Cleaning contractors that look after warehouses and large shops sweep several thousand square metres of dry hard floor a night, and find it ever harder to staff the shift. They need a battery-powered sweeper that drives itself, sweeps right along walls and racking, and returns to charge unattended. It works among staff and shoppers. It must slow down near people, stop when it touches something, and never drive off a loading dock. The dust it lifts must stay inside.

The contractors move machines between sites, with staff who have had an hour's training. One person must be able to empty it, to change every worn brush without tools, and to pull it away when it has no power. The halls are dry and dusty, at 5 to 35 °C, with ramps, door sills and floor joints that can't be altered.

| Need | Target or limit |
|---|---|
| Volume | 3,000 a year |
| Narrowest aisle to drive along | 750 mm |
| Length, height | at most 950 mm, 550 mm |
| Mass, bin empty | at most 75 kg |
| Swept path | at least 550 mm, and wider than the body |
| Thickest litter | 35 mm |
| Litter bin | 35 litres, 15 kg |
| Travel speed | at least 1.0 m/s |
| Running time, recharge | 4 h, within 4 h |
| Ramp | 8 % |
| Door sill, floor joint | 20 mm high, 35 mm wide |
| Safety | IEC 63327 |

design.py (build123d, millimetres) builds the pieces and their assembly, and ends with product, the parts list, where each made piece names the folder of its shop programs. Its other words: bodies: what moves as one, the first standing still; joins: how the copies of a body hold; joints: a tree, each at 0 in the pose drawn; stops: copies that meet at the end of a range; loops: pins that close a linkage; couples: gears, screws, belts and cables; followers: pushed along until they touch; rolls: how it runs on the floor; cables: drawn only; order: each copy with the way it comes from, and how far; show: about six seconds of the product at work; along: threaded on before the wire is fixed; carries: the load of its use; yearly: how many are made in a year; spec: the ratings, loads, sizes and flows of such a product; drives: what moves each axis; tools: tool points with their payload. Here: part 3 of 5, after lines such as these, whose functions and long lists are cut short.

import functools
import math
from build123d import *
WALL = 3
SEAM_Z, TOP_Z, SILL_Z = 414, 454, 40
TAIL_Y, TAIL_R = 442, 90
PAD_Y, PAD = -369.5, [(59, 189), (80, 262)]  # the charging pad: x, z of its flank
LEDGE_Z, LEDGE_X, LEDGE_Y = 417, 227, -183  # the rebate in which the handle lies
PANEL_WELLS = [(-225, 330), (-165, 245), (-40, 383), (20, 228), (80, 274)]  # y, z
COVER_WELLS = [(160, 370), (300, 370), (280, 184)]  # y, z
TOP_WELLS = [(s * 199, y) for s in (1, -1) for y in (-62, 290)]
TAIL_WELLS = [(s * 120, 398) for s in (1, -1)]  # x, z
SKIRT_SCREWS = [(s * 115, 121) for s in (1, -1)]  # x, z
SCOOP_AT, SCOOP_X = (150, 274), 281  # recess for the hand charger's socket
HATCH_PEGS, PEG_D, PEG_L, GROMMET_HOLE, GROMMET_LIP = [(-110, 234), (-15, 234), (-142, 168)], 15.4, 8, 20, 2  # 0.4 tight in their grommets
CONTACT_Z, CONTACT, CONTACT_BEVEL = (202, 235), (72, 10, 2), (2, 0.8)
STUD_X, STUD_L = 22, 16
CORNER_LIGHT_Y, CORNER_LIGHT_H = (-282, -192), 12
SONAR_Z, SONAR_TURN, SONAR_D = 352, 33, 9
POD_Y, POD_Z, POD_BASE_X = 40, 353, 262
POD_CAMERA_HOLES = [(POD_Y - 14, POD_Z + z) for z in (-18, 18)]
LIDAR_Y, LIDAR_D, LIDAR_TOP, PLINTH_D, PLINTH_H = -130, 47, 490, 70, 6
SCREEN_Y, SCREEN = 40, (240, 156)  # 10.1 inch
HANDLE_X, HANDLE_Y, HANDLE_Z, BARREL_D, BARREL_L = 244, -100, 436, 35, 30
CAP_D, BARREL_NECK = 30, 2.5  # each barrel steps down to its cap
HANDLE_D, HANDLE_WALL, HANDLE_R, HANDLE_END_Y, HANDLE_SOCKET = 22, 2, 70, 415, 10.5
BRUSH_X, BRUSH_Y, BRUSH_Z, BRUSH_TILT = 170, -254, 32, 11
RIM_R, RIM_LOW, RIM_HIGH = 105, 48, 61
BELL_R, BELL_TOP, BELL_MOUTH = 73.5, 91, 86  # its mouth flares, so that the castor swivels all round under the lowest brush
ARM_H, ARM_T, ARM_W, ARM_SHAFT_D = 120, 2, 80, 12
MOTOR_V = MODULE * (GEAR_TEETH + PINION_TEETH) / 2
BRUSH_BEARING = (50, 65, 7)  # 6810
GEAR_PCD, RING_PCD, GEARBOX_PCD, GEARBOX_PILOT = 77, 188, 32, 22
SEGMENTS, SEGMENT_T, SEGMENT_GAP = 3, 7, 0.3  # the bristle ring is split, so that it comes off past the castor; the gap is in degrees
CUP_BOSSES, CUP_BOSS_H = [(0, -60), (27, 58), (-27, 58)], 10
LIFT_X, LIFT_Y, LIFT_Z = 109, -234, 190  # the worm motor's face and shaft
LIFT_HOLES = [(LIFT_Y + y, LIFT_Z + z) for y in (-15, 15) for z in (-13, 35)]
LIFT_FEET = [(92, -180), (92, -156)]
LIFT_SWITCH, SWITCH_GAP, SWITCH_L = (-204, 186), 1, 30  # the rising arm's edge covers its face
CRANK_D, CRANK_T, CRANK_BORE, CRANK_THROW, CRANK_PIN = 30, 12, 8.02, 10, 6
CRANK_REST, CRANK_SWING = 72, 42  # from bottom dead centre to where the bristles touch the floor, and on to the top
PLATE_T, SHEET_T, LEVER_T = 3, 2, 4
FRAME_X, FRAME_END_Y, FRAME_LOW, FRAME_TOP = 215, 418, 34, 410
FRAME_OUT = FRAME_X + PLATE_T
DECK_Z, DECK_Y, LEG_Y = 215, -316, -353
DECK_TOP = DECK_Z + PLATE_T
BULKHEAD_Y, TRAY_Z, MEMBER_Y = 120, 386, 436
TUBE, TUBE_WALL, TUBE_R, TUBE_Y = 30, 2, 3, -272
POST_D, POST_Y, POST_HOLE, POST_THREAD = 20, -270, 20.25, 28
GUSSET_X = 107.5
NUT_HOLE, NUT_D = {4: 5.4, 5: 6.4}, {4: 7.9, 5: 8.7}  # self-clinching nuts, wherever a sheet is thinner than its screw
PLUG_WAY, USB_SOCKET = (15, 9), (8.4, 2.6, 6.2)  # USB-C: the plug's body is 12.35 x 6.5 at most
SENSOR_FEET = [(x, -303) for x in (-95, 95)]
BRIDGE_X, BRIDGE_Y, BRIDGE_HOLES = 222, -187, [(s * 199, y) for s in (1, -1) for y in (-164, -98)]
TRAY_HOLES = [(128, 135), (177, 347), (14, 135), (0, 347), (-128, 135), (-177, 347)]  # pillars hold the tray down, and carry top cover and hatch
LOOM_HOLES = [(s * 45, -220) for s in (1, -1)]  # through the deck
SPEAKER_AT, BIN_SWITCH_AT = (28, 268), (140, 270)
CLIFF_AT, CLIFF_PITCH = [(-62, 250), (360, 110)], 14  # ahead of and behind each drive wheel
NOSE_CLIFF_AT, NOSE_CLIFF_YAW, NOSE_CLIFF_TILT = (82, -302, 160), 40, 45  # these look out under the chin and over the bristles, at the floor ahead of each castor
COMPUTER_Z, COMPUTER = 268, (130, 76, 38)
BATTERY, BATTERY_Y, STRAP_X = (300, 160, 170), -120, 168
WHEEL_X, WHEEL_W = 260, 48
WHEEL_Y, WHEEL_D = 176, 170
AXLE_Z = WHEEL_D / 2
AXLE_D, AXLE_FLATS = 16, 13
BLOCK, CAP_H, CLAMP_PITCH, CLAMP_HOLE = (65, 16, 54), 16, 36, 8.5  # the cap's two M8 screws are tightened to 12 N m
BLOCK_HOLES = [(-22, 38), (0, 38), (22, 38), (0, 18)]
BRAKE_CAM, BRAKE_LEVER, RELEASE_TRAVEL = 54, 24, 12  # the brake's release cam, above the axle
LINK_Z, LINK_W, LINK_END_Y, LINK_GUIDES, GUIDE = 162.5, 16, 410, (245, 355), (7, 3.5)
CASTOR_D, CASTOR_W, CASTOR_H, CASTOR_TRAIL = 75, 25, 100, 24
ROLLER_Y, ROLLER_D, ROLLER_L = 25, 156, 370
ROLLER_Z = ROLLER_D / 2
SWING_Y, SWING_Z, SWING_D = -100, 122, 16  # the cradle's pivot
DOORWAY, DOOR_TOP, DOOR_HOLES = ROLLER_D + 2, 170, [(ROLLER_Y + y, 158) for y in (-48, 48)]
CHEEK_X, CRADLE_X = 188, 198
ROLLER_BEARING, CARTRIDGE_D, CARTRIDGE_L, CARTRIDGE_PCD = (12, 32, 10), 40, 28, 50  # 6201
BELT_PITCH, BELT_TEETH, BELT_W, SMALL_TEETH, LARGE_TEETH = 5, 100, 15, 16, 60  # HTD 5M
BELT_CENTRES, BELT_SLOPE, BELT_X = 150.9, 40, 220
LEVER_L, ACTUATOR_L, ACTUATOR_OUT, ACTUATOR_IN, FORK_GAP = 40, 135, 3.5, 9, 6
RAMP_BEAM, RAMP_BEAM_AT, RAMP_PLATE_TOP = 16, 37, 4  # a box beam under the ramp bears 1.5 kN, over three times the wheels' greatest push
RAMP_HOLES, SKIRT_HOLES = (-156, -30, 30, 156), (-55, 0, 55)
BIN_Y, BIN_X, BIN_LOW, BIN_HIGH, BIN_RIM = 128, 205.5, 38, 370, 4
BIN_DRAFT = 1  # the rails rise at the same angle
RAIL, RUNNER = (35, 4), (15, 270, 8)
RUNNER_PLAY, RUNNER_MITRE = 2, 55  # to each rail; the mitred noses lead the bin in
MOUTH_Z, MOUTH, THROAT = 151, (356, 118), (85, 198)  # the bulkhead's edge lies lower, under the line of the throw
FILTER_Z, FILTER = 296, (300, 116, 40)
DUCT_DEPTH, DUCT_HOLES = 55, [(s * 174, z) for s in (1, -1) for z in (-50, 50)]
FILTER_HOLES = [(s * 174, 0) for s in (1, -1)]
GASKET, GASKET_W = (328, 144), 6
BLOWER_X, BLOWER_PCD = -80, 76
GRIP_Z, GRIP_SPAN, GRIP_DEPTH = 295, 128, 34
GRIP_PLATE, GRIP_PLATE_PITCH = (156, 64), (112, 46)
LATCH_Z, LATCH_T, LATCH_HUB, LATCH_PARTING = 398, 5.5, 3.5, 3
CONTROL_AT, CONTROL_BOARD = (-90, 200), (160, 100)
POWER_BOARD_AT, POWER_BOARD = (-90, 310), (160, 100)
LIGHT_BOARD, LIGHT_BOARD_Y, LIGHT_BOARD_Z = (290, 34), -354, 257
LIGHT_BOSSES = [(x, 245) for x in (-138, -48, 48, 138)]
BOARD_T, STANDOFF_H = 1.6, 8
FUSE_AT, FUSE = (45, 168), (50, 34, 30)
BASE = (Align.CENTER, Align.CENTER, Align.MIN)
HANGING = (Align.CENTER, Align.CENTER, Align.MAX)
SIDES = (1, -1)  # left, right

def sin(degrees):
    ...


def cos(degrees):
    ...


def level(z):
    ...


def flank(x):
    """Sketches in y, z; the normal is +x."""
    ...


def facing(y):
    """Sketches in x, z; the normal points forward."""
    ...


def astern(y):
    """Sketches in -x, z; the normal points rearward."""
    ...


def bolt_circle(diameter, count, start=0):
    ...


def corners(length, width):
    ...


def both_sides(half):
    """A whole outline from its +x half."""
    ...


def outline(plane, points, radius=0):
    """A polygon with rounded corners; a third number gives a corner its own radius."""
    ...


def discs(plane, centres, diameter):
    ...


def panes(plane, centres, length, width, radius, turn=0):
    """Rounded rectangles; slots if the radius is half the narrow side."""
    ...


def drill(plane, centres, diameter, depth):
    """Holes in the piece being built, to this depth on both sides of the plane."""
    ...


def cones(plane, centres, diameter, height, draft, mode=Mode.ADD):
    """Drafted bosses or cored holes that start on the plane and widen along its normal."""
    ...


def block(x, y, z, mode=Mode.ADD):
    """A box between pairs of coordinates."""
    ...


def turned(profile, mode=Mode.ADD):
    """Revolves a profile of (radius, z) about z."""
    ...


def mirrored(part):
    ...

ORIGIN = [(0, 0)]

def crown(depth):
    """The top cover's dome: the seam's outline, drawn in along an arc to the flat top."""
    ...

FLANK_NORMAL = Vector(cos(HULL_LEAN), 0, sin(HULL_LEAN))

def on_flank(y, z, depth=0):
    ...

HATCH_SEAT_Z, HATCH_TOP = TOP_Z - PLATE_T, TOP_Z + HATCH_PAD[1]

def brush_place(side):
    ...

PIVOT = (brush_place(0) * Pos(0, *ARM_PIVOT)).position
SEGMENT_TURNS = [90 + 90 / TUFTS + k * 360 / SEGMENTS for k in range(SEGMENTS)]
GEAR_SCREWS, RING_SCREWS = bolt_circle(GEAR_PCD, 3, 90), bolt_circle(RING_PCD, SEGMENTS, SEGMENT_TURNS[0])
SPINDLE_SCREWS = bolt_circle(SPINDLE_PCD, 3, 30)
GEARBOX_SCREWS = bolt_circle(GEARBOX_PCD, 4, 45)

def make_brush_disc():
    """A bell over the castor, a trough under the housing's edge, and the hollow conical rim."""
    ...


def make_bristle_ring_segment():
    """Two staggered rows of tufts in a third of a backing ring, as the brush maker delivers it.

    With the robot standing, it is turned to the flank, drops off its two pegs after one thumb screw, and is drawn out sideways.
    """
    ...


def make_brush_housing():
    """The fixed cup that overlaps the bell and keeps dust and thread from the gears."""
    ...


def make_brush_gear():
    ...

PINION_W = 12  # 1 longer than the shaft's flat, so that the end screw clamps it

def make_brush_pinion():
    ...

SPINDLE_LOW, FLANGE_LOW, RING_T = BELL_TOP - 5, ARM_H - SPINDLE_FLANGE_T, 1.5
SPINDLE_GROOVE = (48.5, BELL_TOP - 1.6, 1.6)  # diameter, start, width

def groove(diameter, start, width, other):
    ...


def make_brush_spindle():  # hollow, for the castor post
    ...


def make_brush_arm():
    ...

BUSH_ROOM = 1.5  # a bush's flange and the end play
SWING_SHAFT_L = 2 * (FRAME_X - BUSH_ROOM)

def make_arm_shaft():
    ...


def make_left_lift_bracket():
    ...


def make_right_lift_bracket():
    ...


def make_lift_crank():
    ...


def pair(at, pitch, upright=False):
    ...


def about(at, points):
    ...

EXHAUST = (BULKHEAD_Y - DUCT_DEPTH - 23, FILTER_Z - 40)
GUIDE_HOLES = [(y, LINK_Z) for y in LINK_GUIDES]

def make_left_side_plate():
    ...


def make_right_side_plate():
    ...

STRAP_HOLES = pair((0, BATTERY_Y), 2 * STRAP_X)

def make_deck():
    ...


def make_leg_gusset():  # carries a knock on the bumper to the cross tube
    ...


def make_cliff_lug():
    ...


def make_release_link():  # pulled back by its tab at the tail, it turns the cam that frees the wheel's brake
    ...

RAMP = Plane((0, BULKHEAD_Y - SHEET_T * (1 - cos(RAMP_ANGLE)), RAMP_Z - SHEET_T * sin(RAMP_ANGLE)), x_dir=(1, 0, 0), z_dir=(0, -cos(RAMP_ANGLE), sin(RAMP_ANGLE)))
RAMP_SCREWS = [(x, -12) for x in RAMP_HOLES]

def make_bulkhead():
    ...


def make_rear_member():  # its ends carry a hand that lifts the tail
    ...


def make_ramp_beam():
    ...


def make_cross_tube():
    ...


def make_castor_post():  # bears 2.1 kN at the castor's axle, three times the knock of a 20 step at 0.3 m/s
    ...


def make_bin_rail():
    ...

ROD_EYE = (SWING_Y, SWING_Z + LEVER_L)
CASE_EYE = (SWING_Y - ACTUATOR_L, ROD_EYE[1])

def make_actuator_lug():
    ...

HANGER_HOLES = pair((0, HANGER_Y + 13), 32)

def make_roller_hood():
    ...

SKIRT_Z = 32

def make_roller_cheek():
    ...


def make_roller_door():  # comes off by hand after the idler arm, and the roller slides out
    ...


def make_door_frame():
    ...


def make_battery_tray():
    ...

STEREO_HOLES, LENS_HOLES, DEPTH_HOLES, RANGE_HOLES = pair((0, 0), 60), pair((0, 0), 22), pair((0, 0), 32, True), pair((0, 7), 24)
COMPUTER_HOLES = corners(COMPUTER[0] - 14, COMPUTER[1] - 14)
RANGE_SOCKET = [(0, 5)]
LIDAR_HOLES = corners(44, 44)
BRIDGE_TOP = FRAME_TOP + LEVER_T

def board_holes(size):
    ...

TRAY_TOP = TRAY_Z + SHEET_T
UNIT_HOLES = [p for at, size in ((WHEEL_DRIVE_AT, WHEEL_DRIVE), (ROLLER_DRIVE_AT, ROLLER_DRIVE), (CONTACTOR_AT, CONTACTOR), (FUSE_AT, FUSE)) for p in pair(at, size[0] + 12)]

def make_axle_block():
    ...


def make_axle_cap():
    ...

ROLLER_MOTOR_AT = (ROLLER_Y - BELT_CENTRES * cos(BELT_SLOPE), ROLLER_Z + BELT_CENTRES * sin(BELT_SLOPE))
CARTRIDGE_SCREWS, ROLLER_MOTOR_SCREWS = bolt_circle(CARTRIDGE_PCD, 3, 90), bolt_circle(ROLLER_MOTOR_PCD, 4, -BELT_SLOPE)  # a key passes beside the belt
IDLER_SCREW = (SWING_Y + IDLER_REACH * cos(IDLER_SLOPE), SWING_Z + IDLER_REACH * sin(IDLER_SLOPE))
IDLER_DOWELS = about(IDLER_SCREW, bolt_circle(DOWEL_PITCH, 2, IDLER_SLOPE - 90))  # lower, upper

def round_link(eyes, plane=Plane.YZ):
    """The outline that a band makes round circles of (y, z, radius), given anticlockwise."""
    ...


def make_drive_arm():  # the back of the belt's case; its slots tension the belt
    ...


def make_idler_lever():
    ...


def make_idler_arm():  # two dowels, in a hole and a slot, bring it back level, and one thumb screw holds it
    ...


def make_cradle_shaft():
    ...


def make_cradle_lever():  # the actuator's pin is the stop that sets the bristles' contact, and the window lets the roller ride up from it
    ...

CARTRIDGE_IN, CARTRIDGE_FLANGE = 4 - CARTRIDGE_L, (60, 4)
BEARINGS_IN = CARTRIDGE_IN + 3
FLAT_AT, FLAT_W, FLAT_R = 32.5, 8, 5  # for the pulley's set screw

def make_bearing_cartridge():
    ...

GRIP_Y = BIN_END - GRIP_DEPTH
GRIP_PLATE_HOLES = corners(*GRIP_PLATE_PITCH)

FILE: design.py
def make_grip_plate():  # inside the tub: the grip's legs stand on it, and it spreads their load over the wall
    with BuildPart() as plate:
        extrude(panes(Plane.XY, ORIGIN, *GRIP_PLATE, 12), SHEET_T)
        drill(Plane.XY, pair((0, 0), GRIP_SPAN), 5.5, 3)
        drill(Plane.XY, GRIP_PLATE_HOLES, NUT_HOLE[4], 3)
    return plate.part


def make_bin_latch():  # a turn button; its bevel draws the bin the last 1.5 onto the seal
    with BuildPart() as latch:
        blade = panes(level(LATCH_PARTING), [(0, -19)], 30, 68, 15)
        extrude(blade, LATCH_T - LATCH_PARTING, taper=3)
        extrude(blade, -LATCH_PARTING, taper=3)
        chamfer(latch.faces().sort_by(Axis.Z)[0].edges(), 1.5)
        extrude(panes(level(LATCH_T), [(0, -29)], 3, 42, 1.4), 3, taper=3)
        cones(level(LATCH_HUB), ORIGIN, 10.6, 3, 2, Mode.SUBTRACT)
        drill(Plane.XY, ORIGIN, 6.25, LATCH_T)
    return latch.part


def make_bin_seal():  # soft polyurethane foam, squeezed from 9 to 6 by about 70 N
    with BuildPart() as seal:
        extrude(panes(Plane.XY, [(0, 224)], 386, 298, 16), 9)
        for z, height in ((MOUTH_Z - 2, MOUTH[1] + 10), (FILTER_Z - 2, FILTER[1] + 24)):
            extrude(panes(Plane.XY, [(0, z)], MOUTH[0] + 10, height, 6), 9, mode=Mode.SUBTRACT)
    return seal.part


def gasket_band(more=0):
    with BuildSketch() as band:
        for inset, mode in ((-more, Mode.ADD), (GASKET_W + more, Mode.SUBTRACT)):
            RectangleRounded(GASKET[0] - 2 * inset, GASKET[1] - 2 * inset, 17 - inset, mode=mode)
    return band.sketch


def make_duct_gasket():  # squeezed from 2 to 1.4
    with BuildPart() as gasket:
        extrude(gasket_band(), 2)
    return gasket.part


BLOWER_SCREWS = bolt_circle(BLOWER_PCD, 3, 0)


def duct_body(depth):
    with BuildPart() as body:
        extrude(panes(Plane.XY, ORIGIN, FILTER[0] + 14 - 2 * depth, FILTER[1] + 14 - 2 * depth, 10 - depth), DUCT_DEPTH - depth, taper=2)
        fillet(body.faces().sort_by(Axis.Z)[-1].edges(), 6 - depth)
    return body.part


def make_air_duct():
    with BuildPart() as duct:
        extrude(panes(Plane.XY, ORIGIN, 364, GASKET[1] + 6, 8), WALL)
        add(duct_body(0))
        add(duct_body(WALL), mode=Mode.SUBTRACT)
        drill(Plane.XY, DUCT_HOLES, 4.8, 4)
        drill(Plane.XY, FILTER_HOLES, 9, 4)  # room for the filter's nuts
        extrude(gasket_band(0.5), 1.4, mode=Mode.SUBTRACT)
        drill(level(DUCT_DEPTH), [(BLOWER_X, 0)], 56, 4)
        drill(level(DUCT_DEPTH), about((BLOWER_X, 0), BLOWER_SCREWS), 4.5, 4)
    return duct.part


# ======== Handle, contacts and boards
def make_handle_tube():
    with BuildPart() as tube:
        with BuildLine() as path:
            FilletPolyline(*both_sides([(HANDLE_X, HANDLE_SOCKET), (HANDLE_X, HANDLE_END_Y - HANDLE_Y)]), radius=HANDLE_R)
        with BuildSketch(facing(HANDLE_SOCKET)):
            with Locations((HANDLE_X, 0)):
                Circle(HANDLE_D / 2)
                Circle(HANDLE_D / 2 - HANDLE_WALL, mode=Mode.SUBTRACT)
        sweep(path=path.wire())
    return tube.part


BARREL_BORE, BARREL_RECESS, SOCKET_D = 12, (19, 8.2), HANDLE_D + 0.2
BARREL_STEP = [(CAP_D / 2 - 0.5, BARREL_L), (CAP_D / 2, BARREL_L - 0.5), (CAP_D / 2, BARREL_L - BARREL_NECK), (BARREL_D / 2 - 0.5, BARREL_L - BARREL_NECK), (BARREL_D / 2, BARREL_L - BARREL_NECK - 0.5)]

def make_handle_barrel():
    with BuildPart() as barrel:
        turned([(0, BARREL_L), *BARREL_STEP, (BARREL_D / 2, 0.5), (BARREL_D / 2 - 0.5, 0), (0, 0)])
        with Locations((0, 0, BARREL_L)):
            CounterBoreHole(BARREL_BORE / 2, BARREL_RECESS[0] / 2, BARREL_RECESS[1])
        extrude(discs(flank(HANDLE_SOCKET), [(0, BARREL_L / 2)], SOCKET_D), BARREL_D, mode=Mode.SUBTRACT)
    return barrel.part


def make_handle_cap():  # a soft plug, 0.4 tight
    spigot, r = BARREL_RECESS[0] / 2, CAP_D / 2
    with BuildPart() as cap:
        turned([(0, 5), (r - 0.2, 5, 1.5), (r, 0), (r - 1.8, 0), (r - 2, 3), (spigot + 0.3, 3), (spigot + 0.2, 0), (spigot + 0.2, -3), (spigot - 0.4, -5), (spigot - 1.3, -5), (spigot - 1.4, 3), (0, 3)])
    return cap.part


CONTACT_SECTION = both_sides([(CONTACT[1] / 2, 0), (CONTACT[1] / 2, CONTACT[2] - CONTACT_BEVEL[1]), (CONTACT[1] / 2 - CONTACT_BEVEL[0], CONTACT[2])])


def make_charging_contact():
    with BuildPart() as strip:
        extrude(outline(Plane.YZ, CONTACT_SECTION), CONTACT[0] / 2, both=True)
    return strip.part


def bare_board(size, holes):
    with BuildPart() as board:
        Box(*size, BOARD_T, align=BASE)
        drill(Plane.XY, holes, 3.2, 2)
    return board.part


LIGHT_BOARD_HOLES = [(x, z - LIGHT_BOARD_Z) for x, z in LIGHT_BOSSES]


def make_control_board():
    return bare_board(CONTROL_BOARD, board_holes(CONTROL_BOARD))


def make_power_board():
    return bare_board(POWER_BOARD, board_holes(POWER_BOARD))


def make_light_board():
    return bare_board(LIGHT_BOARD, LIGHT_BOARD_HOLES)


# ======== Bought units, to their catalogue sizes
def ring(bore, outside, low, high):
    with BuildPart() as part:
        turned([(bore / 2, low), (outside / 2, low), (outside / 2, high), (bore / 2, high)])
    return part.part


# The hub motor is drawn along z, outward from the side plate; y is up
TYRE_IN = WHEEL_X - WHEEL_W / 2 - FRAME_OUT
HUB_BEARINGS = (28, 56)


def make_hub_stator():
    with BuildPart() as stator:
        turned([(4, 0.5), (AXLE_D / 2, 0.5), (AXLE_D / 2, 17), (56, 17, 2), (56, 27), (8.5, 27), (8.5, 36), (11, 36), (11, 44), (40, 44), (40, 37), (59, 37), (59, 55), (40, 55), (40, 48), (11, 48), (11, 56), (8.5, 56), (8.5, 63.5), (4, 63.5)])
        for s in SIDES:
            block((-9, 9), (s * AXLE_FLATS / 2, s * 9), (0, 16.5), Mode.SUBTRACT)
            block((s * 37, s * 51), (-4, 14), (4, 17))  # outlets for the lead, on the brake's cover
        extrude(discs(level(17), [(0, BRAKE_CAM)], 12), 10)
        drill(level(17), [(0, BRAKE_CAM)], 6.1, 8)
        with PolarLocations(53, 27):
            with Locations((0, 0, 46)):
                Box(14, 3, 18, mode=Mode.SUBTRACT)
    return stator.part


def make_brake_lever():  # its cam goes over centre, so that it stays set or free
    with BuildPart() as lever:
        extrude(round_link([(0, 0, 5), (BRAKE_LEVER, 0, 4)], level(4)), 3)
        turned([(0, 7), (4.5, 7), (4.5, 16.9), (3, 16.9), (3, 24.9), (0, 24.9)])
        extrude(discs(level(4), [(BRAKE_LEVER, 0)], 5), -3.4)
    return lever.part


def make_hub_rotor():
    with BuildPart() as rotor:
        turned([(0, 66), (24, 66), (28, 64), (58, 63), (62, 65), (68, 65), (68, 19), (63, 19), (62, 28), (17.5, 28), (17.5, 36), (22, 36), (22, 31), (63, 31), (63, 36), (59.6, 36), (59.6, 56), (63, 56),
                (63, 60), (22, 61), (22, 56), (17.5, 56), (17.5, 64), (14, 64), (14, 64.4), (0, 64.4)])
    return rotor.part


def make_hub_bearing():
    return ring(17.1, 35, 0, 8)


def make_tyre():
    with BuildPart() as tyre:
        turned([(68, TYRE_IN), (WHEEL_D / 2, TYRE_IN, 6), (WHEEL_D / 2, TYRE_IN + WHEEL_W, 6), (68, TYRE_IN + WHEEL_W)])
        for z in (12, 22.5, 33):
            groove(WHEEL_D - 5, TYRE_IN + z, 3, WHEEL_D + 2)
    return tyre.part


CASTOR_AXLE = (CASTOR_TRAIL, CASTOR_D / 2 - CASTOR_H)


def make_castor_head():
    with BuildPart() as head:
        turned([(0, 25), (5, 25), (6, 24), (6, -4), (22, -4, 2.5), (22, -9), (6, -9), (6, -11.9), (8.5, -11.9), (8.5, -13.9), (0, -13.9)])
        hexagon(0, 22, -4)
        hexagon(25, 6, -8, Mode.SUBTRACT)
    return head.part


def make_castor_fork():
    y, z = CASTOR_AXLE
    with BuildPart() as fork:
        with BuildSketch(level(-9.2)):
            Circle(22)
            Rectangle(34, 31)
            Circle(6.1, mode=Mode.SUBTRACT)
        extrude(amount=-2.5)
        for s in SIDES:
            extrude(outline(flank(s * 15.75), [(-15.5, -10), (15.5, -10), (y + 13, z - 10, 8), (y - 5, z - 10, 8)]), 1.25, both=True)
            extrude(discs(flank(s * 17), [CASTOR_AXLE], 13), s * 3)
        extrude(discs(Plane.YZ, [CASTOR_AXLE], 8), 15, both=True)
    return fork.part


def make_castor_wheel():
    half = [(4.1, 14.3), (9, 14.3), (9, 6), (28, 6), (28, CASTOR_W / 2), (CASTOR_D / 2, CASTOR_W / 2, 5)]
    with BuildPart() as wheel:
        turned([*half, *[(p[0], -p[1], *p[2:]) for p in reversed(half)]])
    return wheel.part


def flatted_shaft(low, high, flat_length, flat_side):
    """An 8 shaft with a flat of 7."""
    with BuildPart() as shaft:
        turned([(0, low), (4, low), (4, high - 0.4), (3.6, high), (0, high)])
        block((3 * flat_side, 5 * flat_side), (-4, 4), (high - flat_length, high), Mode.SUBTRACT)
    return shaft.part


BRUSH_MOTOR_L, BRUSH_SHAFT_L, BRUSH_FLAT_L = 122, 20, 11


def make_brush_motor():
    with BuildPart() as motor:
        turned([(0, -8), (4.05, -8), (4.05, 2.5), (GEARBOX_PILOT / 2, 2.5), (GEARBOX_PILOT / 2, 0), (21, 0, 0.4), (21, -41), (20.5, -41.5), (20.9, -42), (20.9, -108.5, 1.2), (18.8, -108.5), (18.8, -BRUSH_MOTOR_L, 1), (0, -BRUSH_MOTOR_L)])
        drill(Plane.XY, GEARBOX_SCREWS, 4, 8)
    return motor.part


def make_brush_motor_shaft():
    with BuildPart() as shaft:
        add(flatted_shaft(-8, BRUSH_SHAFT_L, BRUSH_FLAT_L, 1))
        drill(level(BRUSH_SHAFT_L), ORIGIN, 3, 9)
    return shaft.part


WORM_HOLES = [(LIFT_Z - z, y - LIFT_Y) for y, z in LIFT_HOLES]
LIFT_MOTOR_L = 104


def make_lift_motor():
    with BuildPart() as motor:
        extrude(panes(Plane.XY, [(-11, 0)], 58, 40, 3), -33)
        Cylinder(6.5, 1, align=BASE)
        extrude(discs(flank(-40), [(0, -16.5)], 31.5), -52)
        extrude(discs(flank(-92), [(0, -16.5)], 30), 92 - LIFT_MOTOR_L)  # the encoder's cap
        drill(Plane.XY, ORIGIN, 8.1, 30)
        drill(Plane.XY, WORM_HOLES, 4, 6)
    return motor.part


def make_lift_motor_shaft():
    return flatted_shaft(-30, 15, 12, -1)


ROLLER_MOTOR_L = 96


def make_roller_motor():
    with BuildPart() as motor:
        turned([(0, -30), (4.05, -30), (4.05, 2), (11, 2), (11, 0), (28.5, 0, 1), (28.5, -12), (28, -12), (28, -80), (28.5, -80), (28.5, -ROLLER_MOTOR_L, 2), (0, -ROLLER_MOTOR_L)])
        drill(Plane.XY, ROLLER_MOTOR_SCREWS, 4, 8)
    return motor.part


def make_roller_motor_shaft():
    return flatted_shaft(-30, 32, 28, 1)


def pitch_radius(teeth):
    return teeth * BELT_PITCH / (2 * math.pi)


BELT_LAND, BELT_BACK, BELT_TOOTH = 0.57, 1.17, [(-1.5, 0), (-0.8, 1.9), (0.8, 1.9), (1.5, 0)]
BELT_SPREAD = math.asin((pitch_radius(SMALL_TEETH) - pitch_radius(LARGE_TEETH)) / BELT_CENTRES)
BELT_RUN = BELT_CENTRES * math.cos(BELT_SPREAD)


def pulley(teeth, bore, hub_d, hub):
    """A flanged HTD 5M pulley; z = 0 is the belt's middle."""
    tip = pitch_radius(teeth) - BELT_LAND
    with BuildPart() as wheel:
        with BuildSketch():
            Circle(tip)
            with PolarLocations(tip, teeth):
                Polygon((0.3, -1.75), (0.3, 1.75), (-2.15, 1.1), (-2.15, -1.1), align=None, mode=Mode.SUBTRACT)
        extrude(amount=8.5, both=True)
        with Locations((0, 0, 9.25), (0, 0, -9.25)):
            Cylinder(tip + 2, 1.5)
        extrude(discs(level(hub[0]), ORIGIN, hub_d), hub[1] - hub[0])
        Hole(bore / 2)
    return wheel.part


SMALL_SET_SCREW, LARGE_SET_SCREW = -13.5, CRADLE_X + LEVER_T + FLAT_AT - BELT_X


def make_motor_pulley():
    with BuildPart() as wheel:
        add(pulley(SMALL_TEETH, 8, 17, (-17, -10)))
        drill(flank(6), [(0, SMALL_SET_SCREW)], 4, 4)
    return wheel.part


def make_roller_pulley():
    with BuildPart() as wheel:
        add(pulley(LARGE_TEETH, 12, 30, (10, 19)))
        drill(flank(10), [(0, LARGE_SET_SCREW)], 5, 6)
    return wheel.part


def on_belt(s, h):
    """The point s along the pitch line, clockwise from the top of the small pulley, and h outside it."""
    r1, r2, a = pitch_radius(SMALL_TEETH), pitch_radius(LARGE_TEETH), BELT_SPREAD
    wrap = r2 * (math.pi - 2 * a)
    if s < BELT_RUN:
        return (r1 + h) * math.sin(a) + s * math.cos(a), (r1 + h) * math.cos(a) - s * math.sin(a)
    if (s := s - BELT_RUN) < wrap:
        return BELT_CENTRES + (r2 + h) * math.sin(a + s / r2), (r2 + h) * math.cos(a + s / r2)
    if (s := s - wrap) < BELT_RUN:
        return BELT_CENTRES + (r2 + h) * math.sin(a) - s * math.cos(a), -(r2 + h) * math.cos(a) - s * math.sin(a)
    turn = a - (s - BELT_RUN) / r1
    return (r1 + h) * math.sin(turn), -(r1 + h) * math.cos(turn)


def make_belt():
    (x1, y1), (x2, y2) = on_belt(0, BELT_BACK), on_belt(BELT_RUN, BELT_BACK)
    with BuildPart() as belt:
        with BuildSketch():
            with BuildLine():
                upper, lower = Line((x1, y1), (x2, y2)), Line((x2, -y2), (x1, -y1))
                TangentArc(upper @ 1, lower @ 0, tangent=upper % 1)
                TangentArc(lower @ 1, upper @ 0, tangent=lower % 1)
            make_face()
            Polygon(*[on_belt((k + 0.5) * BELT_PITCH + u, -BELT_LAND - depth) for k in range(BELT_TEETH) for u, depth in BELT_TOOTH], align=None, mode=Mode.SUBTRACT)
        extrude(amount=BELT_W / 2, both=True)
    return belt.part


def make_actuator():  # drawn from its rear eye
    with BuildPart() as case:
        extrude(panes(astern(11), [(0, 15)], 32, 60, 15), 27)
        extrude(discs(astern(38), ORIGIN, 22), 62)
        extrude(discs(astern(38), [(0, 29)], 28), 52)
        extrude(discs(astern(-9), ORIGIN, 18), 20)
        extrude(discs(astern(40), ORIGIN, 14.1), 60, mode=Mode.SUBTRACT)
        Box(FORK_GAP, 21, 20, mode=Mode.SUBTRACT)
        drill(Plane.YZ, ORIGIN, 6, 10)
    return case.part


def make_actuator_rod():  # drawn from its eye
    with BuildPart() as rod:
        extrude(discs(astern(-80), ORIGIN, 14), 54)
        extrude(discs(astern(-26), ORIGIN, 18), 35)
        Box(FORK_GAP, 42, 20, mode=Mode.SUBTRACT)
        drill(Plane.YZ, ORIGIN, 6, 10)
    return rod.part


def make_clevis_pin():
    with BuildPart() as pin:
        turned([(0, 11), (5, 11), (5, 9), (2.98, 9), (2.98, -9.1), (2.5, -9.1), (2.5, -9.85), (2.98, -9.85), (2.98, -11.5), (2.4, -12), (0, -12)])
    return pin.part


def open_ring(bore, outside, thickness, gap):
    with BuildPart() as clip:
        add(ring(bore, outside, 0, thickness))
        block((0, outside), (-gap / 2, gap / 2), (0, thickness), Mode.SUBTRACT)
    return clip.part


def make_blower():
    mouth, low = FRAME_X - 2 + BLOWER_X, EXHAUST[1] - FILTER_Z
    with BuildPart() as case:
        turned([(0, 0), (62, 0, 4), (62, 46, 4), (28, 46), (28, 78, 3), (0, 78)])
        block((-mouth, 0), (low - 20, low + 20), (2, 44))
        turned([(0, 0), (27, 0), (27, 8), (59, 8), (59, 42), (4.05, 42), (4.05, 70), (0, 70)], Mode.SUBTRACT)
        block((-mouth, 0), (low - 17, low + 17), (8, 41), Mode.SUBTRACT)
        drill(Plane.XY, BLOWER_SCREWS, 4, 7)
    return case.part


def make_blower_impeller():
    with BuildPart() as impeller:
        turned([(0, 30), (7, 30), (12, 38), (50, 38), (50, 40), (4, 40), (4, 70), (0, 70)])
        with PolarLocations(36, 9):
            with Locations((0, 0, 10)):
                Box(30, 1.5, 28, rotation=(0, 0, 40), align=BASE)
    return impeller.part


def make_filter():
    length, height, depth = FILTER
    folds = [(x, 4 + (depth - 8) * (k % 2)) for k, x in enumerate(range(2 - length // 2, length // 2, 8))]
    with BuildPart() as cassette:
        extrude(panes(Plane.XY, ORIGIN, length + 34, height + 16, 6), -3)
        extrude(panes(Plane.XY, ORIGIN, 2 * FILTER_HOLES[0][0] + 14, 20, 6), -3)
        extrude(panes(Plane.XY, ORIGIN, length, height, 4), depth)
        extrude(panes(Plane.XY, ORIGIN, length - 6, height - 6, 1), depth, both=True, mode=Mode.SUBTRACT)
        extrude(outline(Plane.XZ, [*folds, *[(x, z + 3) for x, z in reversed(folds)]]), height / 2 - 2, both=True)
        drill(Plane.XY, FILTER_HOLES, 4.5, 3)
    return cassette.part


BATTERY_POSTS = [(30, 62), (-3, 62), (-45, 62)]  # plus, minus, data


def make_battery():
    with BuildPart() as pack:
        Box(*BATTERY, align=BASE)
        fillet(pack.edges(), 5)
        extrude(discs(level(BATTERY[2]), BATTERY_POSTS, 14), 12)
    return pack.part


def sensor(size, holes, eyes, eye_d, socket=ORIGIN, turn=0):
    """A cased sensor with M3 holes and a USB-C socket in its back, and lenses in its face."""
    with BuildPart() as case:
        extrude(panes(Plane.XY, ORIGIN, *size[:2], 3), size[2])
        extrude(discs(level(size[2]), eyes, eye_d), 1)
        drill(Plane.XY, holes, 3, 6)
        extrude(panes(Plane.XY, socket, *USB_SOCKET[:2], USB_SOCKET[1], turn), USB_SOCKET[2], mode=Mode.SUBTRACT)
    return case.part


def make_stereo_camera():
    return sensor((80, 15, 20), STEREO_HOLES, [(-28, 0), (-8, 0), (28, 0)], 7)


def make_depth_camera():
    return sensor((26, 42, 22), DEPTH_HOLES, pair((0, 0), 16, True), 11)


def make_range_sensor():
    return sensor((32, 25, 40), RANGE_HOLES, pair((0, 0), 14), 10, RANGE_SOCKET)


def make_colour_camera():
    with BuildPart() as camera:
        add(sensor((30, 30, 16), LENS_HOLES, ORIGIN, 20, turn=90))
        turned([(0, 17), (8, 17), (8, 26), (6.5, 26.5), (5, 28, 5), (0, 28)])
    return camera.part


def make_pod_camera():
    with BuildPart() as camera:
        extrude(outline(Plane.XZ, [(-14, 0), (12, 0), (12, 22), (-1, 22), (-14, 9)], 1), 26, both=True)
        drill(Plane.XY, [(0, z - POD_Z) for _, z in POD_CAMERA_HOLES], 3, 6)
    return camera.part


def make_cliff_sensor():
    with BuildPart() as case:
        extrude(panes(Plane.XY, ORIGIN, 24, 16, 2), 44)
        extrude(discs(facing(-8), [(0, 36)], 10), 1)
        drill(Plane.XY, pair((0, 0), CLIFF_PITCH), 3, 6)
    return case.part


def make_proximity_switch():
    with BuildPart() as case:
        extrude(panes(Plane.XY, [(4.5, 0)], 22, 10, 1.5), 5)
        drill(Plane.XY, ORIGIN, 3.2, 5)
    return case.part


def make_lift_sensor():  # drawn from its face
    with BuildPart() as case:
        Cylinder(4, SWITCH_L, align=HANGING)
    return case.part


def make_sonar():
    with BuildPart() as case:
        turned([(0, -1.5), (SONAR_D / 2 - 0.05, -1.5), (SONAR_D / 2 - 0.05, -3.6), (7, -3.6), (7, -12), (0, -12)])
    return case.part


def make_computer():
    with BuildPart() as case:
        extrude(panes(Plane.XY, ORIGIN, *COMPUTER[:2], 4), COMPUTER[2])
        with Locations((0, 0, COMPUTER[2])):
            with GridLocations(8, 0, 15, 1):
                Box(5, COMPUTER[1], 22, mode=Mode.SUBTRACT)
        drill(Plane.XY, COMPUTER_HOLES, 3, 6)
    return case.part


def make_lidar():
    top, r = LIDAR_TOP - BRIDGE_TOP, LIDAR_D / 2
    with BuildPart() as lidar:
        extrude(panes(Plane.XY, ORIGIN, 56, 56, 6), 34)
        turned([(0, 34), (r, 34), (r, top - 15, 0.8), (r - 2, top - 14.5), (r - 2.4, top - 2.5), (r - 5, top), (0, top)])
        drill(Plane.XY, LIDAR_HOLES, 4, 8)
    return lidar.part


def make_touch_screen():
    with BuildPart() as screen:
        extrude(panes(Plane.XY, ORIGIN, *SCREEN, 8), 2)
        extrude(panes(Plane.XY, ORIGIN, SCREEN[0] - 14, SCREEN[1] - 14, 4), -11)
    return screen.part


STOP_TRAVEL = 5


def make_stop_body():
    with BuildPart() as body:
        turned([(0, -3), (9.1, -3), (9.1, 5), (14.75, 5, 1.2), (14.75, 0), (11, 0), (11, -13), (10.5, -13), (10.5, -34), (0, -34)])
    return body.part


def make_stop_head():
    with BuildPart() as head:
        turned([(0, STOP_TRAVEL - 3), (9, STOP_TRAVEL - 3), (9, 10.5), (15, 10.5, 1), (15, 22, 6), (0, 22)])
    return head.part


def make_power_button():
    with BuildPart() as button:
        turned([(0, 1.2), (7, 1.2), (7.5, 0.8), (8, 1.5), (10, 1.5), (11, 0), (9.5, 0), (9.5, -26), (0, -26)])
    return button.part


def make_charger_socket():
    with BuildPart() as socket:
        turned([(0, 7), (6.2, 7), (6.2, 8), (7.8, 8), (7.8, 2), (9.5, 2), (9.5, 0), (8, 0), (8, -12), (0, -12)])
        drill(level(7), bolt_circle(7, 4, 45), 2.2, 7)
    return socket.part


def make_speaker():
    with BuildPart() as speaker:
        extrude(panes(Plane.XY, ORIGIN, 52, 52, 5), 2)
        turned([(0, 2), (24, 2), (14, 16), (20, 16), (20, 32), (0, 32)])
        turned([(0, 0), (22, 0), (8, 10), (0, 8)], Mode.SUBTRACT)
        drill(Plane.XY, corners(42, 42), 3.4, 3)
    return speaker.part


def make_antenna():
    with BuildPart() as patch:
        extrude(panes(Plane.XY, ORIGIN, 80, 22, 2), -3)
    return patch.part


@functools.cache
def make_left_light_strip():
    with BuildPart() as strip:
        block((200, 280), (CORNER_LIGHT_Y[0] + 10, CORNER_LIGHT_Y[1] - 6), (SEAM_Z + 2, SEAM_Z + CORNER_LIGHT_H - 2))
        add(crown(WALL), mode=Mode.INTERSECT)
        add(crown(WALL + 3), mode=Mode.SUBTRACT)
    return strip.part


def make_right_light_strip():
    return mirrored(make_left_light_strip())


def footed_case(size):
    with BuildPart() as case:
        extrude(panes(Plane.XY, ORIGIN, size[0] + 24, size[1], 3), 3)
        extrude(panes(Plane.XY, ORIGIN, *size[:2], 3), size[2])
        drill(Plane.XY, pair((0, 0), size[0] + 12), 4.5, 3)
    return case.part


def make_main_fuse():
    with BuildPart() as breaker:
        add(footed_case(FUSE))
        extrude(panes(level(FUSE[2]), [(-8, 0)], 22, 6, 2), 5)  # the lever that cuts the pack off
    return breaker.part


def grommet(panel):
    with BuildPart() as sleeve:
        turned([(7.5, 2, 0.4), (12.5, 2, 0.8), (12.5, 0, 0.8), (10, 0), (10, -panel), (10.8, -panel), (9.4, -panel - 3), (7.5, -panel - 3, 0.4)])
    return sleeve.part


HUB_LEAD = (44, 14, 10)  # where the lead leaves a hub motor


def make_cable_clip():  # keeps a hub motor's lead off the tyre
    eye = [(0, HUB_LEAD[2])]
    with BuildPart() as clip:
        extrude(panes(Plane.XY, ORIGIN, 20, 20, 2), 2)
        Box(4, 8, HUB_LEAD[2], align=BASE)
        extrude(discs(Plane.XZ, eye, 10), 4, both=True)
        drill(Plane.XZ, eye, 7, 4)
        block((-2.5, 2.5), (-4, 4), (HUB_LEAD[2], 16), Mode.SUBTRACT)
    return clip.part


def make_handle_pad():
    with BuildPart() as pad:
        Cone(5, 6, HANDLE_Z - HANDLE_D / 2 - LEDGE_Z, align=HANGING)
    return pad.part


# ======== Standard parts
def flanged_bush(length, bore=8, collar=15):
    r = bore / 2
    with BuildPart() as bush:
        turned([(r + 0.03, 1), (collar / 2, 1), (collar / 2, 0), (r + 1, 0), (r + 1, 1.8 - length), (r + 0.6, 1 - length), (r + 0.03, 1 - length)])
    return bush.part


def hexagon(z, across, height, mode=Mode.ADD):
    with BuildSketch(level(z)) as sketch:
        RegularPolygon(across / 2, 6, major_radius=False)
    extrude(sketch.sketch, height, mode=mode)


def shank(d, length):
    return [(d / 2, 0), (d / 2, 0.12 * d - length), (0.38 * d, -length), (0, -length)]


def button_screw(d, length):
    head, high, key = {3: (5.7, 1.65, 2), 4: (7.6, 2.2, 2.5), 5: (9.5, 2.75, 3), 6: (10.5, 3.3, 4)}[d]
    with BuildPart() as screw:
        turned([(0, high), (0.31 * head, high, 0.4 * d), (head / 2, 0.2 * high), (head / 2, 0), *shank(d, length)])
        hexagon(high, key, -0.6 * high, Mode.SUBTRACT)
    return screw.part


def cap_screw(d, length, head, high, key, shoulder=None):
    """A socket cap screw, or a shoulder screw if shoulder gives (diameter, length)."""
    rise = shoulder[1] if shoulder else 0
    neck = [(shoulder[0] / 2 - 0.01, rise), (shoulder[0] / 2 - 0.01, 0)] if shoulder else []
    with BuildPart() as screw:
        turned([(0, rise + high), (head / 2, rise + high, 0.5), (head / 2, rise), *neck, *shank(d, length)])
        hexagon(rise + high, key, -0.55 * high, Mode.SUBTRACT)
    return screw.part


def set_screw(d, length):
    with BuildPart() as screw:
        turned([(0, 0), *shank(d, length)])
        hexagon(0, d / 2, -2.5, Mode.SUBTRACT)
    return screw.part


def thumb_screw(d, length):
    high, rim = {3: (7.5, 2.5), 4: (9.5, 3.5), 5: (11.5, 4)}[d]  # DIN 464; the knurl is left off
    with BuildPart() as screw:
        turned([(0, high), (2 * d, high, 0.4), (2 * d, high - rim, 0.4), (d, high - rim), (d, 0), *shank(d, length)])
    return screw.part


def make_hatch_screw():
    with BuildPart() as screw:
        turned([(0, 0), (4.48, 0), (2, -2.48), *shank(4, 16)[1:]])
        hexagon(0, 2.5, -1.5, Mode.SUBTRACT)
    return screw.part


PILLAR_L, PILLAR_THREAD, PILLAR_SOCKET = HATCH_SEAT_Z - WALL - TRAY_TOP, 8, 10


def make_hatch_pillar():
    with BuildPart() as pillar:
        hexagon(0, 7, PILLAR_L)
        turned([(0, 0), *shank(4, PILLAR_THREAD)])
        drill(level(PILLAR_L), ORIGIN, 4, PILLAR_SOCKET)
    return pillar.part


def tapping_screw(d, length):
    head, high = {2.9: (5.5, 2.4), 4.2: (8, 3.4)}[d]
    with BuildPart() as screw:
        turned([(0, high), (head / 2, high, 0.5 * high), (head / 2, 0), (d / 2, 0), (d / 2, 0.8 * d - length), (0.1 * d, -length), (0, -length)])
        with Locations((0, 0, high)):
            for turn in (0, 90):
                Box(0.55 * head, 0.22 * d, high, rotation=(0, 0, turn), mode=Mode.SUBTRACT)
    return screw.part


def nut(d, across, height):
    with BuildPart() as part:
        hexagon(0, across, height)
        Hole(d / 2)
    return part.part


def clinch_nut(d):
    with BuildPart() as part:
        turned([(d / 2, -0.9), (NUT_HOLE[d] / 2, -0.9), (NUT_HOLE[d] / 2, 0), (NUT_D[d] / 2, 0), (NUT_D[d] / 2, 2), (d / 2, 2)])
    return part.part


def make_latch_nut():
    with BuildPart() as part:
        hexagon(0, 8, 4.7)
        cones(level(4.7), ORIGIN, 7.5, 1.5, -20)
        Hole(2.5)
    return part.part


def make_contact_stud():
    with BuildPart() as stud:
        turned([(0, 0), (2.75, 0), (2.75, -0.7), (2, -0.7), (2, -STUD_L), (0, -STUD_L)])
    return stud.part


PALM_T, LUG_END, LUG_D = 1.6, 14, 4.2


def make_ring_terminal():
    wire = [(0, LUG_D / 2)]
    with BuildPart() as lug:
        with BuildSketch():
            Circle(4)
            with Locations((2, 0)):
                Rectangle(4.2, 8)
            Circle(2.15, mode=Mode.SUBTRACT)
        extrude(amount=PALM_T)
        loft([panes(flank(4), [(0, PALM_T / 2)], 8, PALM_T, 0.32), panes(flank(7), wire, LUG_D, LUG_D, 2.08)])
        extrude(discs(flank(7), wire, LUG_D), LUG_END - 7)
        drill(flank(LUG_END), wire, 2.6, 7)
        drill(level(LUG_D), [(8.3, 0)], 1.6, LUG_D / 2)
    return lug.part


def dowel(d, length):
    with BuildPart() as pin:
        Cylinder(d / 2, length, align=BASE)
        chamfer(pin.edges().filter_by(GeomType.CIRCLE), 0.1 * d)
    return pin.part


# ======== Where the pieces go. Of a pair, the left one comes first
OVER = Rot(180, 0, 0)


def across(way, x, y, z):
    """z along the robot's width, y up."""
    return Plane((x, y, z), x_dir=(0, way, 0), z_dir=(way, 0, 0)).location


def outward(x, *centres):
    return [across(s, s * x, *c) for s in SIDES for c in centres]


def inward(x, *centres):
    return [across(-s, s * x, *c) for s in SIDES for c in centres]


def paired(origin, x_dir=(0, 1, 0), z_dir=(1, 0, 0)):
    """A place on the left and its mirror image."""
    return [Plane(*[(s * x, y, z) for x, y, z in (origin, x_dir, z_dir)]).location for s in SIDES]


def spots(plane, centres):
    return [plane.location * Pos(*c) for c in centres]


def on(places, z, centres=ORIGIN, turn=Location()):
    """Places on other places, at a height along their axes."""
    return [place * Pos(*c, z) * turn for place in places for c in centres]


def stacked(places, *heights):
    return [place * Pos(0, 0, z) for place in places for z in heights]


def copies(piece, places):
    return [place * piece for place in places]


def meshed(tooth, centre):
    """Turns a pulley so that a groove takes this tooth of the belt."""
    x, y = on_belt((tooth + 0.5) * BELT_PITCH, 0)
    return Rot(0, 0, math.degrees(math.atan2(y, x - centre)) - BELT_SLOPE)


SIDEWAYS = Rot(0, 90, 0)
HUBS = outward(FRAME_OUT, (WHEEL_Y, AXLE_Z))
BLOCKS = paired((FRAME_OUT + BLOCK[1] / 2, WHEEL_Y, AXLE_Z), z_dir=(0, 0, 1))
CASTORS = spots(level(CASTOR_H), pair((0, POST_Y), 2 * BRUSH_X))
BRUSHES = [brush_place(s) for s in SIDES]
BRUSH_MOTORS = on(BRUSHES, ARM_H + ARM_T, [(0, MOTOR_V)], OVER)
PINIONS = on(BRUSH_MOTORS, BRUSH_SHAFT_L - BRUSH_FLAT_L + PINION_W, turn=OVER)
BRUSH_BEARINGS = stacked(BRUSHES, BELL_TOP, BELL_TOP + BRUSH_BEARING[2])
ARM_AXIS, SWING_AXIS = (PIVOT.Y, PIVOT.Z), (SWING_Y, SWING_Z)
LIFTS = paired((LIFT_X, LIFT_Y, LIFT_Z), (0, 0, -1))
LIFT_SHAFTS = paired((LIFT_X, LIFT_Y, LIFT_Z), (0, -sin(CRANK_REST), -cos(CRANK_REST)))
CRANKS = on(LIFT_SHAFTS, PLATE_T + 1)
LIFT_SWITCHES = outward(BRUSH_X - ARM_W / 2 - SWITCH_GAP, LIFT_SWITCH)
CARTRIDGES = outward(CRADLE_X + LEVER_T, (ROLLER_Y, ROLLER_Z))
ROLLER_BEARINGS = stacked(CARTRIDGES, BEARINGS_IN, BEARINGS_IN + ROLLER_BEARING[2])
ROLLER_TURN = meshed(46, BELT_CENTRES)
STUBS = [CARTRIDGES[0] * ROLLER_TURN, CARTRIDGES[1] * ROLLER_TURN.inverse()]
ROLLER_MOTOR, GUARD = across(1, CRADLE_X, *ROLLER_MOTOR_AT), across(1, CRADLE_X + LEVER_T, 0, 0)
ROTOR = ROLLER_MOTOR * meshed(BELT_TEETH - 1, 0)
SMALL_PULLEY = ROTOR * Pos(0, 0, BELT_X - CRADLE_X)
EYES = spots(Plane.YZ, [CASE_EYE, ROD_EYE])
SKIRTS = [across(1, CHEEK_X + SHEET_T, ROLLER_Y, SKIRT_Z), across(-1, -CHEEK_X - 2 * SHEET_T, ROLLER_Y, SKIRT_Z)]
SKIRT_ROW = [(y, 0) for y in SKIRT_HOLES]
DUCT = facing(BULKHEAD_Y).location * Pos(0, FILTER_Z)
BLOWER = DUCT * Pos(BLOWER_X, 0, DUCT_DEPTH)
BIN_FLOOR = Location((0, BIN_Y + WALL, BIN_LOW), (BIN_DRAFT, 0, 0))
LATCH = astern(TAIL_Y).location * Pos(0, LATCH_Z)
BARRELS = paired((HANDLE_X - BARREL_L / 2, HANDLE_Y, HANDLE_Z))
POD_CAMERAS = paired(on_flank(POD_Y - 14, POD_Z), z_dir=FLANK_NORMAL)
SOCKET = across(1, SCOOP_X, SCOOP_AT[0] + 20, SCOOP_AT[1])
SPEAKER = across(-1, FRAME_X, *SPEAKER_AT)
BIN_SWITCH = paired((FRAME_OUT, *BIN_SWITCH_AT), (0, 0, 1))[1]
CLIFF_LUGS = [Plane((s * NOSE_CLIFF_AT[0], *NOSE_CLIFF_AT[1:]), x_dir=(s * sin(NOSE_CLIFF_YAW), -cos(NOSE_CLIFF_YAW), 0), z_dir=(-cos(NOSE_CLIFF_YAW), -s * sin(NOSE_CLIFF_YAW), 0)).location for s in SIDES]
NOSE_CLIFFS = [lug * Rot(0, 0, NOSE_CLIFF_TILT) * Rot(0, turn, 0) * Pos(0, 0, PLATE_T / 2) for lug, turn in zip(CLIFF_LUGS, (0, 180))]
CLIFF_SENSORS = outward(FRAME_OUT, *CLIFF_AT) + NOSE_CLIFFS  # left side and tail, right side and tail, left and right nose
BRAKE_SWING = 2 * math.degrees(math.asin(RELEASE_TRAVEL / 2 / BRAKE_LEVER))
BRAKE_LEVERS = paired((FRAME_OUT, WHEEL_Y, AXLE_Z + BRAKE_CAM), (0, -sin(BRAKE_SWING / 2), cos(BRAKE_SWING / 2)))
LINKS = [Location((s * (FRAME_OUT + (GUIDE[1] - PLATE_T) / 2), 0, LINK_Z), (0, 90 - 90 * s, 0)) for s in SIDES]
RUNNERS = [BIN_FLOOR * Location((s * (FRAME_X - RAIL[0] - RUNNER_PLAY - RUNNER[0] / 2), 18, -RUNNER[2] / 2), (0, 90 - 90 * s, 0)) for s in SIDES]
GRIP_SEAT = facing(GRIP_Y - WALL).location * Pos(0, GRIP_Z)
TERMINAL_Y = PAD_Y + WALL + 0.8 + 3.2  # behind the washer and nut that hold the strip: the terminal is clamped between two nuts, with no plastic in the joint
BOARD_Z = TRAY_Z + STANDOFF_H
LARGE_PIVOT, PIVOT_SCREW, SMALL_PIVOT = (8, 13, 16, 7, 5), (6, 11, 13, 5.5, 4), (5, 9.5, 10, 4.5, 3)  # thread and head of ISO 7379 shoulder screws of 10, 8 and 6


def beneath(z, centres):
    return on([Location()], z, centres, OVER)


def sided(way, x, centres):
    return [across(way, x, *c) for c in centres]


def held_by(sheets):
    return [(f"{sheet}-1", place) for sheet, places in sheets.items() for place in places]

CLINCHED = {  # by thread: the sheet and the place of each nut
    4: held_by({
        "Deck": spots(astern(LEG_Y + PLATE_T), SKIRT_SCREWS),
        "Left side plate": sided(-1, FRAME_X, PANEL_WELLS + COVER_WELLS + GUIDE_HOLES) + beneath(FRAME_TOP - PLATE_T, TOP_WELLS[:2]),
        "Right side plate": sided(1, -FRAME_X, PANEL_WELLS + COVER_WELLS + GUIDE_HOLES) + beneath(FRAME_TOP - PLATE_T, TOP_WELLS[2:]),
        "Bulkhead": on([DUCT], -SHEET_T, DUCT_HOLES, OVER) + on([DUCT], 0, FILTER_HOLES) + on([RAMP.location], -2 * SHEET_T, RAMP_SCREWS, OVER) + beneath(TRAY_Z - SHEET_T, TRAY_HOLES[::2]),
        "Rear member": spots(facing(MEMBER_Y - PLATE_T), TAIL_WELLS) + beneath(TRAY_Z - PLATE_T, TRAY_HOLES[1::2]),
        "Roller cheek": on(SKIRTS[:1], -SHEET_T, SKIRT_ROW, OVER),
        "Roller door": on(SKIRTS[1:], -SHEET_T, SKIRT_ROW, OVER),
        "Door frame": sided(1, -CHEEK_X, DOOR_HOLES),
        "Electronics tray": beneath(TRAY_Z, UNIT_HOLES)}),
    5: held_by({
        "Deck": beneath(DECK_Z, SENSOR_FEET + STRAP_HOLES) + spots(level(DECK_TOP), HANGER_HOLES + both_sides(LIFT_FEET)),
        "Left side plate": beneath(FRAME_TOP - PLATE_T, BRIDGE_HOLES[:2]),
        "Right side plate": beneath(FRAME_TOP - PLATE_T, BRIDGE_HOLES[2:])}),
}


def through_flank(centres):
    """Screws from inside the side panels."""
    return [paired(on_flank(y, z, WALL), z_dir=-FLANK_NORMAL)[k] for k in (0, 1) for y, z in centres]


if __name__ == "__main__":
    assembly = Compound(children=[
        Location() * make_deck(),  # Deck
        Location() * make_left_side_plate(),  # Left side plate
        Location() * make_right_side_plate(),  # Right side plate
        Location() * make_bulkhead(),  # Bulkhead
        Location() * make_rear_member(),  # Rear member
        Pos(0, TUBE_Y, DECK_Z - TUBE / 2) * make_cross_tube(),  # Cross tube
        *copies(make_castor_post(), CASTORS),  # Castor post
        *copies(make_bin_rail(), on([BIN_FLOOR], -RAIL[1] / 2, pair((0, 1), 2 * FRAME_X - RAIL[0]))),  # Bin rail
        Location() * make_actuator_lug(),  # Actuator lug
        Location() * make_roller_hood(),  # Roller hood
        Pos(CHEEK_X + SHEET_T / 2, 0) * make_roller_cheek(),  # Roller cheek
        Pos(-CHEEK_X - SHEET_T / 2, 0) * make_door_frame(),  # Door frame
        RAMP.location * Pos(0, -RAMP_BEAM_AT, -2 * SHEET_T - RAMP_BEAM / 2) * make_ramp_beam(),  # Ramp beam
        Pos(-CHEEK_X - 1.5 * SHEET_T, 0) * make_roller_door(),  # Roller door
        *copies(thumb_screw(4, 6), sided(-1, -CHEEK_X - 2 * SHEET_T, DOOR_HOLES)),  # Door screw
        *copies(make_leg_gusset(), [Pos(s * GUSSET_X, 0) for s in SIDES]),  # Leg gusset
        *copies(make_cliff_lug(), CLIFF_LUGS),  # Cliff lug
        *copies(clinch_nut(4), [place for _, place in CLINCHED[4]]),  # M4 clinch nut
        *copies(clinch_nut(5), [place for _, place in CLINCHED[5]]),  # M5 clinch nut
        Pos(0, BATTERY_Y, DECK_TOP) * make_battery_tray(),  # Battery tray
        *copies(grommet(PLATE_T), spots(level(DECK_TOP), LOOM_HOLES)),  # Grommet
        *copies(grommet(PLATE_T), sided(-1, -FRAME_OUT, HATCH_PEGS)),  # Hatch grommet
        *copies(make_cable_clip(), outward(FRAME_OUT, *[(WHEEL_Y + HUB_LEAD[0], z) for z in (182, 362)])),  # Cable clip

        *copies(make_axle_block(), BLOCKS),  # Axle block
        *copies(button_screw(6, 16), inward(FRAME_X, *about((WHEEL_Y, AXLE_Z), BLOCK_HOLES))),  # Block screw
        *copies(make_axle_cap(), on(BLOCKS, -(AXLE_FLATS + CAP_H) / 2)),  # Axle cap
        *copies(cap_screw(8, 30, 13, 8, 6), on(BLOCKS, -AXLE_FLATS / 2 - CAP_H, pair((0, 0), CLAMP_PITCH), OVER)),  # Axle screw
        *copies(make_hub_stator(), HUBS),  # Hub stator
        *copies(make_hub_rotor(), HUBS),  # Hub rotor
        *copies(make_hub_bearing(), stacked(HUBS, *HUB_BEARINGS)),  # Hub bearing
        *copies(make_tyre(), HUBS),  # Tyre
        *copies(make_brake_lever(), BRAKE_LEVERS),  # Brake lever
        *copies(make_release_link(), LINKS),  # Release link
        *copies(ring(4.2, GUIDE[0], 0, GUIDE[1]), outward(FRAME_OUT, *GUIDE_HOLES)),  # Link sleeve
        *copies(ring(4.3, 12, 0, 1), outward(FRAME_OUT + GUIDE[1], *GUIDE_HOLES)),  # Link washer
        *copies(button_screw(4, 10), outward(FRAME_OUT + GUIDE[1] + 1, *GUIDE_HOLES)),  # Link screw
        *copies(make_castor_head(), CASTORS),  # Castor head
        *copies(make_castor_fork(), CASTORS),  # Castor fork
        *copies(make_castor_wheel(), on(CASTORS, CASTOR_AXLE[1], [(0, CASTOR_TRAIL)], SIDEWAYS)),  # Castor wheel

        *copies(make_brush_arm(), BRUSHES),  # Brush arm
        *copies(make_arm_shaft(), outward(LIFT_X + PLATE_T + BUSH_ROOM, ARM_AXIS)),  # Arm shaft
        *copies(flanged_bush(5.5), inward(FRAME_X, ARM_AXIS)),  # Outer arm bush
        *copies(flanged_bush(5.5), outward(LIFT_X + PLATE_T, ARM_AXIS)),  # Inner arm bush
        *copies(cap_screw(*PIVOT_SCREW, (8, 10)), outward(FRAME_X - BUSH_ROOM, ARM_AXIS)),  # Outer arm pivot
        *copies(cap_screw(*PIVOT_SCREW, (8, 10)), inward(LIFT_X + PLATE_T + BUSH_ROOM, ARM_AXIS)),  # Inner arm pivot
        *copies(make_brush_spindle(), BRUSHES),  # Brush spindle
        *copies(button_screw(4, 8), on(BRUSHES, ARM_H + ARM_T, SPINDLE_SCREWS)),  # Spindle screw
        *copies(make_brush_housing(), BRUSHES),  # Brush housing
        *copies(tapping_screw(2.9, 9.5), on(BRUSHES, ARM_H + ARM_T, CUP_BOSSES)),  # Housing screw
        *copies(make_brush_motor(), BRUSH_MOTORS),  # Brush motor
        *copies(make_brush_motor_shaft(), BRUSH_MOTORS),  # Brush motor shaft
        *copies(button_screw(4, 8), on(BRUSH_MOTORS, ARM_T, GEARBOX_SCREWS)),  # Brush motor screw
        *copies(make_brush_pinion(), PINIONS),  # Brush pinion
        *copies(ring(3.2, 9, 0, 0.8), on(PINIONS, 0, turn=OVER)),  # Pinion washer
        *copies(button_screw(3, 8), on(PINIONS, -0.8, turn=OVER)),  # Pinion screw
        *copies(make_brush_gear(), BRUSHES),  # Brush gear
        *copies(ring(BRUSH_BEARING[0], 56.5, 0, BRUSH_BEARING[2]), BRUSH_BEARINGS),  # Brush bearing inner ring
        *copies(ring(56.6, BRUSH_BEARING[1], 0, BRUSH_BEARING[2]), BRUSH_BEARINGS),  # Brush bearing outer ring
        *copies(open_ring(SPINDLE_GROOVE[0], 55, RING_T, 4), on(BRUSHES, BELL_TOP - RING_T)),  # Spindle circlip
        *copies(make_brush_disc(), BRUSHES),  # Brush disc
        *copies(tapping_screw(4.2, 13), on(BRUSHES, BELL_TOP - WALL, GEAR_SCREWS, OVER)),  # Disc screw
        *copies(make_bristle_ring_segment(), [brush * Rot(0, 0, turn) for brush in BRUSHES for turn in SEGMENT_TURNS]),  # Bristle ring segment
        *copies(ring(3, 4, -6, 0), on(BRUSHES, RIM_LOW, RING_SCREWS, OVER)),  # Disc insert
        *copies(thumb_screw(3, 12), on(BRUSHES, RIM_LOW - SEGMENT_T, RING_SCREWS, OVER)),  # Bristle screw
        Location() * make_left_lift_bracket(),  # Left lift bracket
        Location() * make_right_lift_bracket(),  # Right lift bracket
        *copies(button_screw(5, 8), beneath(DECK_Z - PLATE_T, both_sides(LIFT_FEET))),  # Bracket screw
        *copies(make_lift_motor(), LIFTS),  # Lift motor
        *copies(make_lift_motor_shaft(), LIFT_SHAFTS),  # Lift motor shaft
        *copies(button_screw(4, 8), on(LIFTS, PLATE_T, WORM_HOLES)),  # Lift motor screw
        *copies(make_lift_crank(), CRANKS),  # Lift crank
        *copies(set_screw(4, 12), on(CRANKS, CRANK_T / 2, [(-CRANK_D / 2, 0)], SIDEWAYS * OVER)),  # Crank set screw
        *copies(cap_screw(*SMALL_PIVOT, (CRANK_PIN, 10)), on(CRANKS, CRANK_T, [(CRANK_THROW, 0)])),  # Crank pin
        *copies(make_lift_sensor(), LIFT_SWITCHES),  # Lift sensor
        *copies(nut(8, 13, 4), inward(LIFT_X, LIFT_SWITCH)),  # Inner sensor nut
        *copies(nut(8, 13, 4), outward(LIFT_X + PLATE_T, LIFT_SWITCH)),  # Outer sensor nut

        across(1, -SWING_SHAFT_L / 2, *SWING_AXIS) * make_cradle_shaft(),  # Cradle shaft
        Pos(CRADLE_X + LEVER_T / 2, 0) * make_drive_arm(),  # Drive arm
        Pos(-CRADLE_X - LEVER_T / 2, 0) * make_idler_arm(),  # Idler arm
        Pos(LEVER_T / 2 - CRADLE_X, 0) * make_idler_lever(),  # Idler lever
        *copies(dowel(5, 8), sided(-1, LEVER_T - CRADLE_X, IDLER_DOWELS)),  # Idler dowel
        across(1, LEVER_T - CRADLE_X, *IDLER_SCREW) * clinch_nut(5),  # Idler nut
        across(-1, -CRADLE_X - LEVER_T, *IDLER_SCREW) * thumb_screw(5, 10),  # Idler screw
        Location() * make_cradle_lever(),  # Cradle lever
        *copies(flanged_bush(5.5), inward(FRAME_X, SWING_AXIS)),  # Cradle bush
        *copies(cap_screw(*PIVOT_SCREW, (8, 10)), outward(FRAME_X - BUSH_ROOM, SWING_AXIS)),  # Cradle pivot
        *copies(make_bearing_cartridge(), CARTRIDGES),  # Bearing cartridge
        *copies(button_screw(4, 8), on(CARTRIDGES, CARTRIDGE_FLANGE[1], CARTRIDGE_SCREWS)),  # Cartridge screw
        *copies(ring(ROLLER_BEARING[0], 18.4, 0, ROLLER_BEARING[2]), ROLLER_BEARINGS),  # Roller bearing inner ring
        *copies(ring(18.5, ROLLER_BEARING[1], 0, ROLLER_BEARING[2]), ROLLER_BEARINGS),  # Roller bearing outer ring
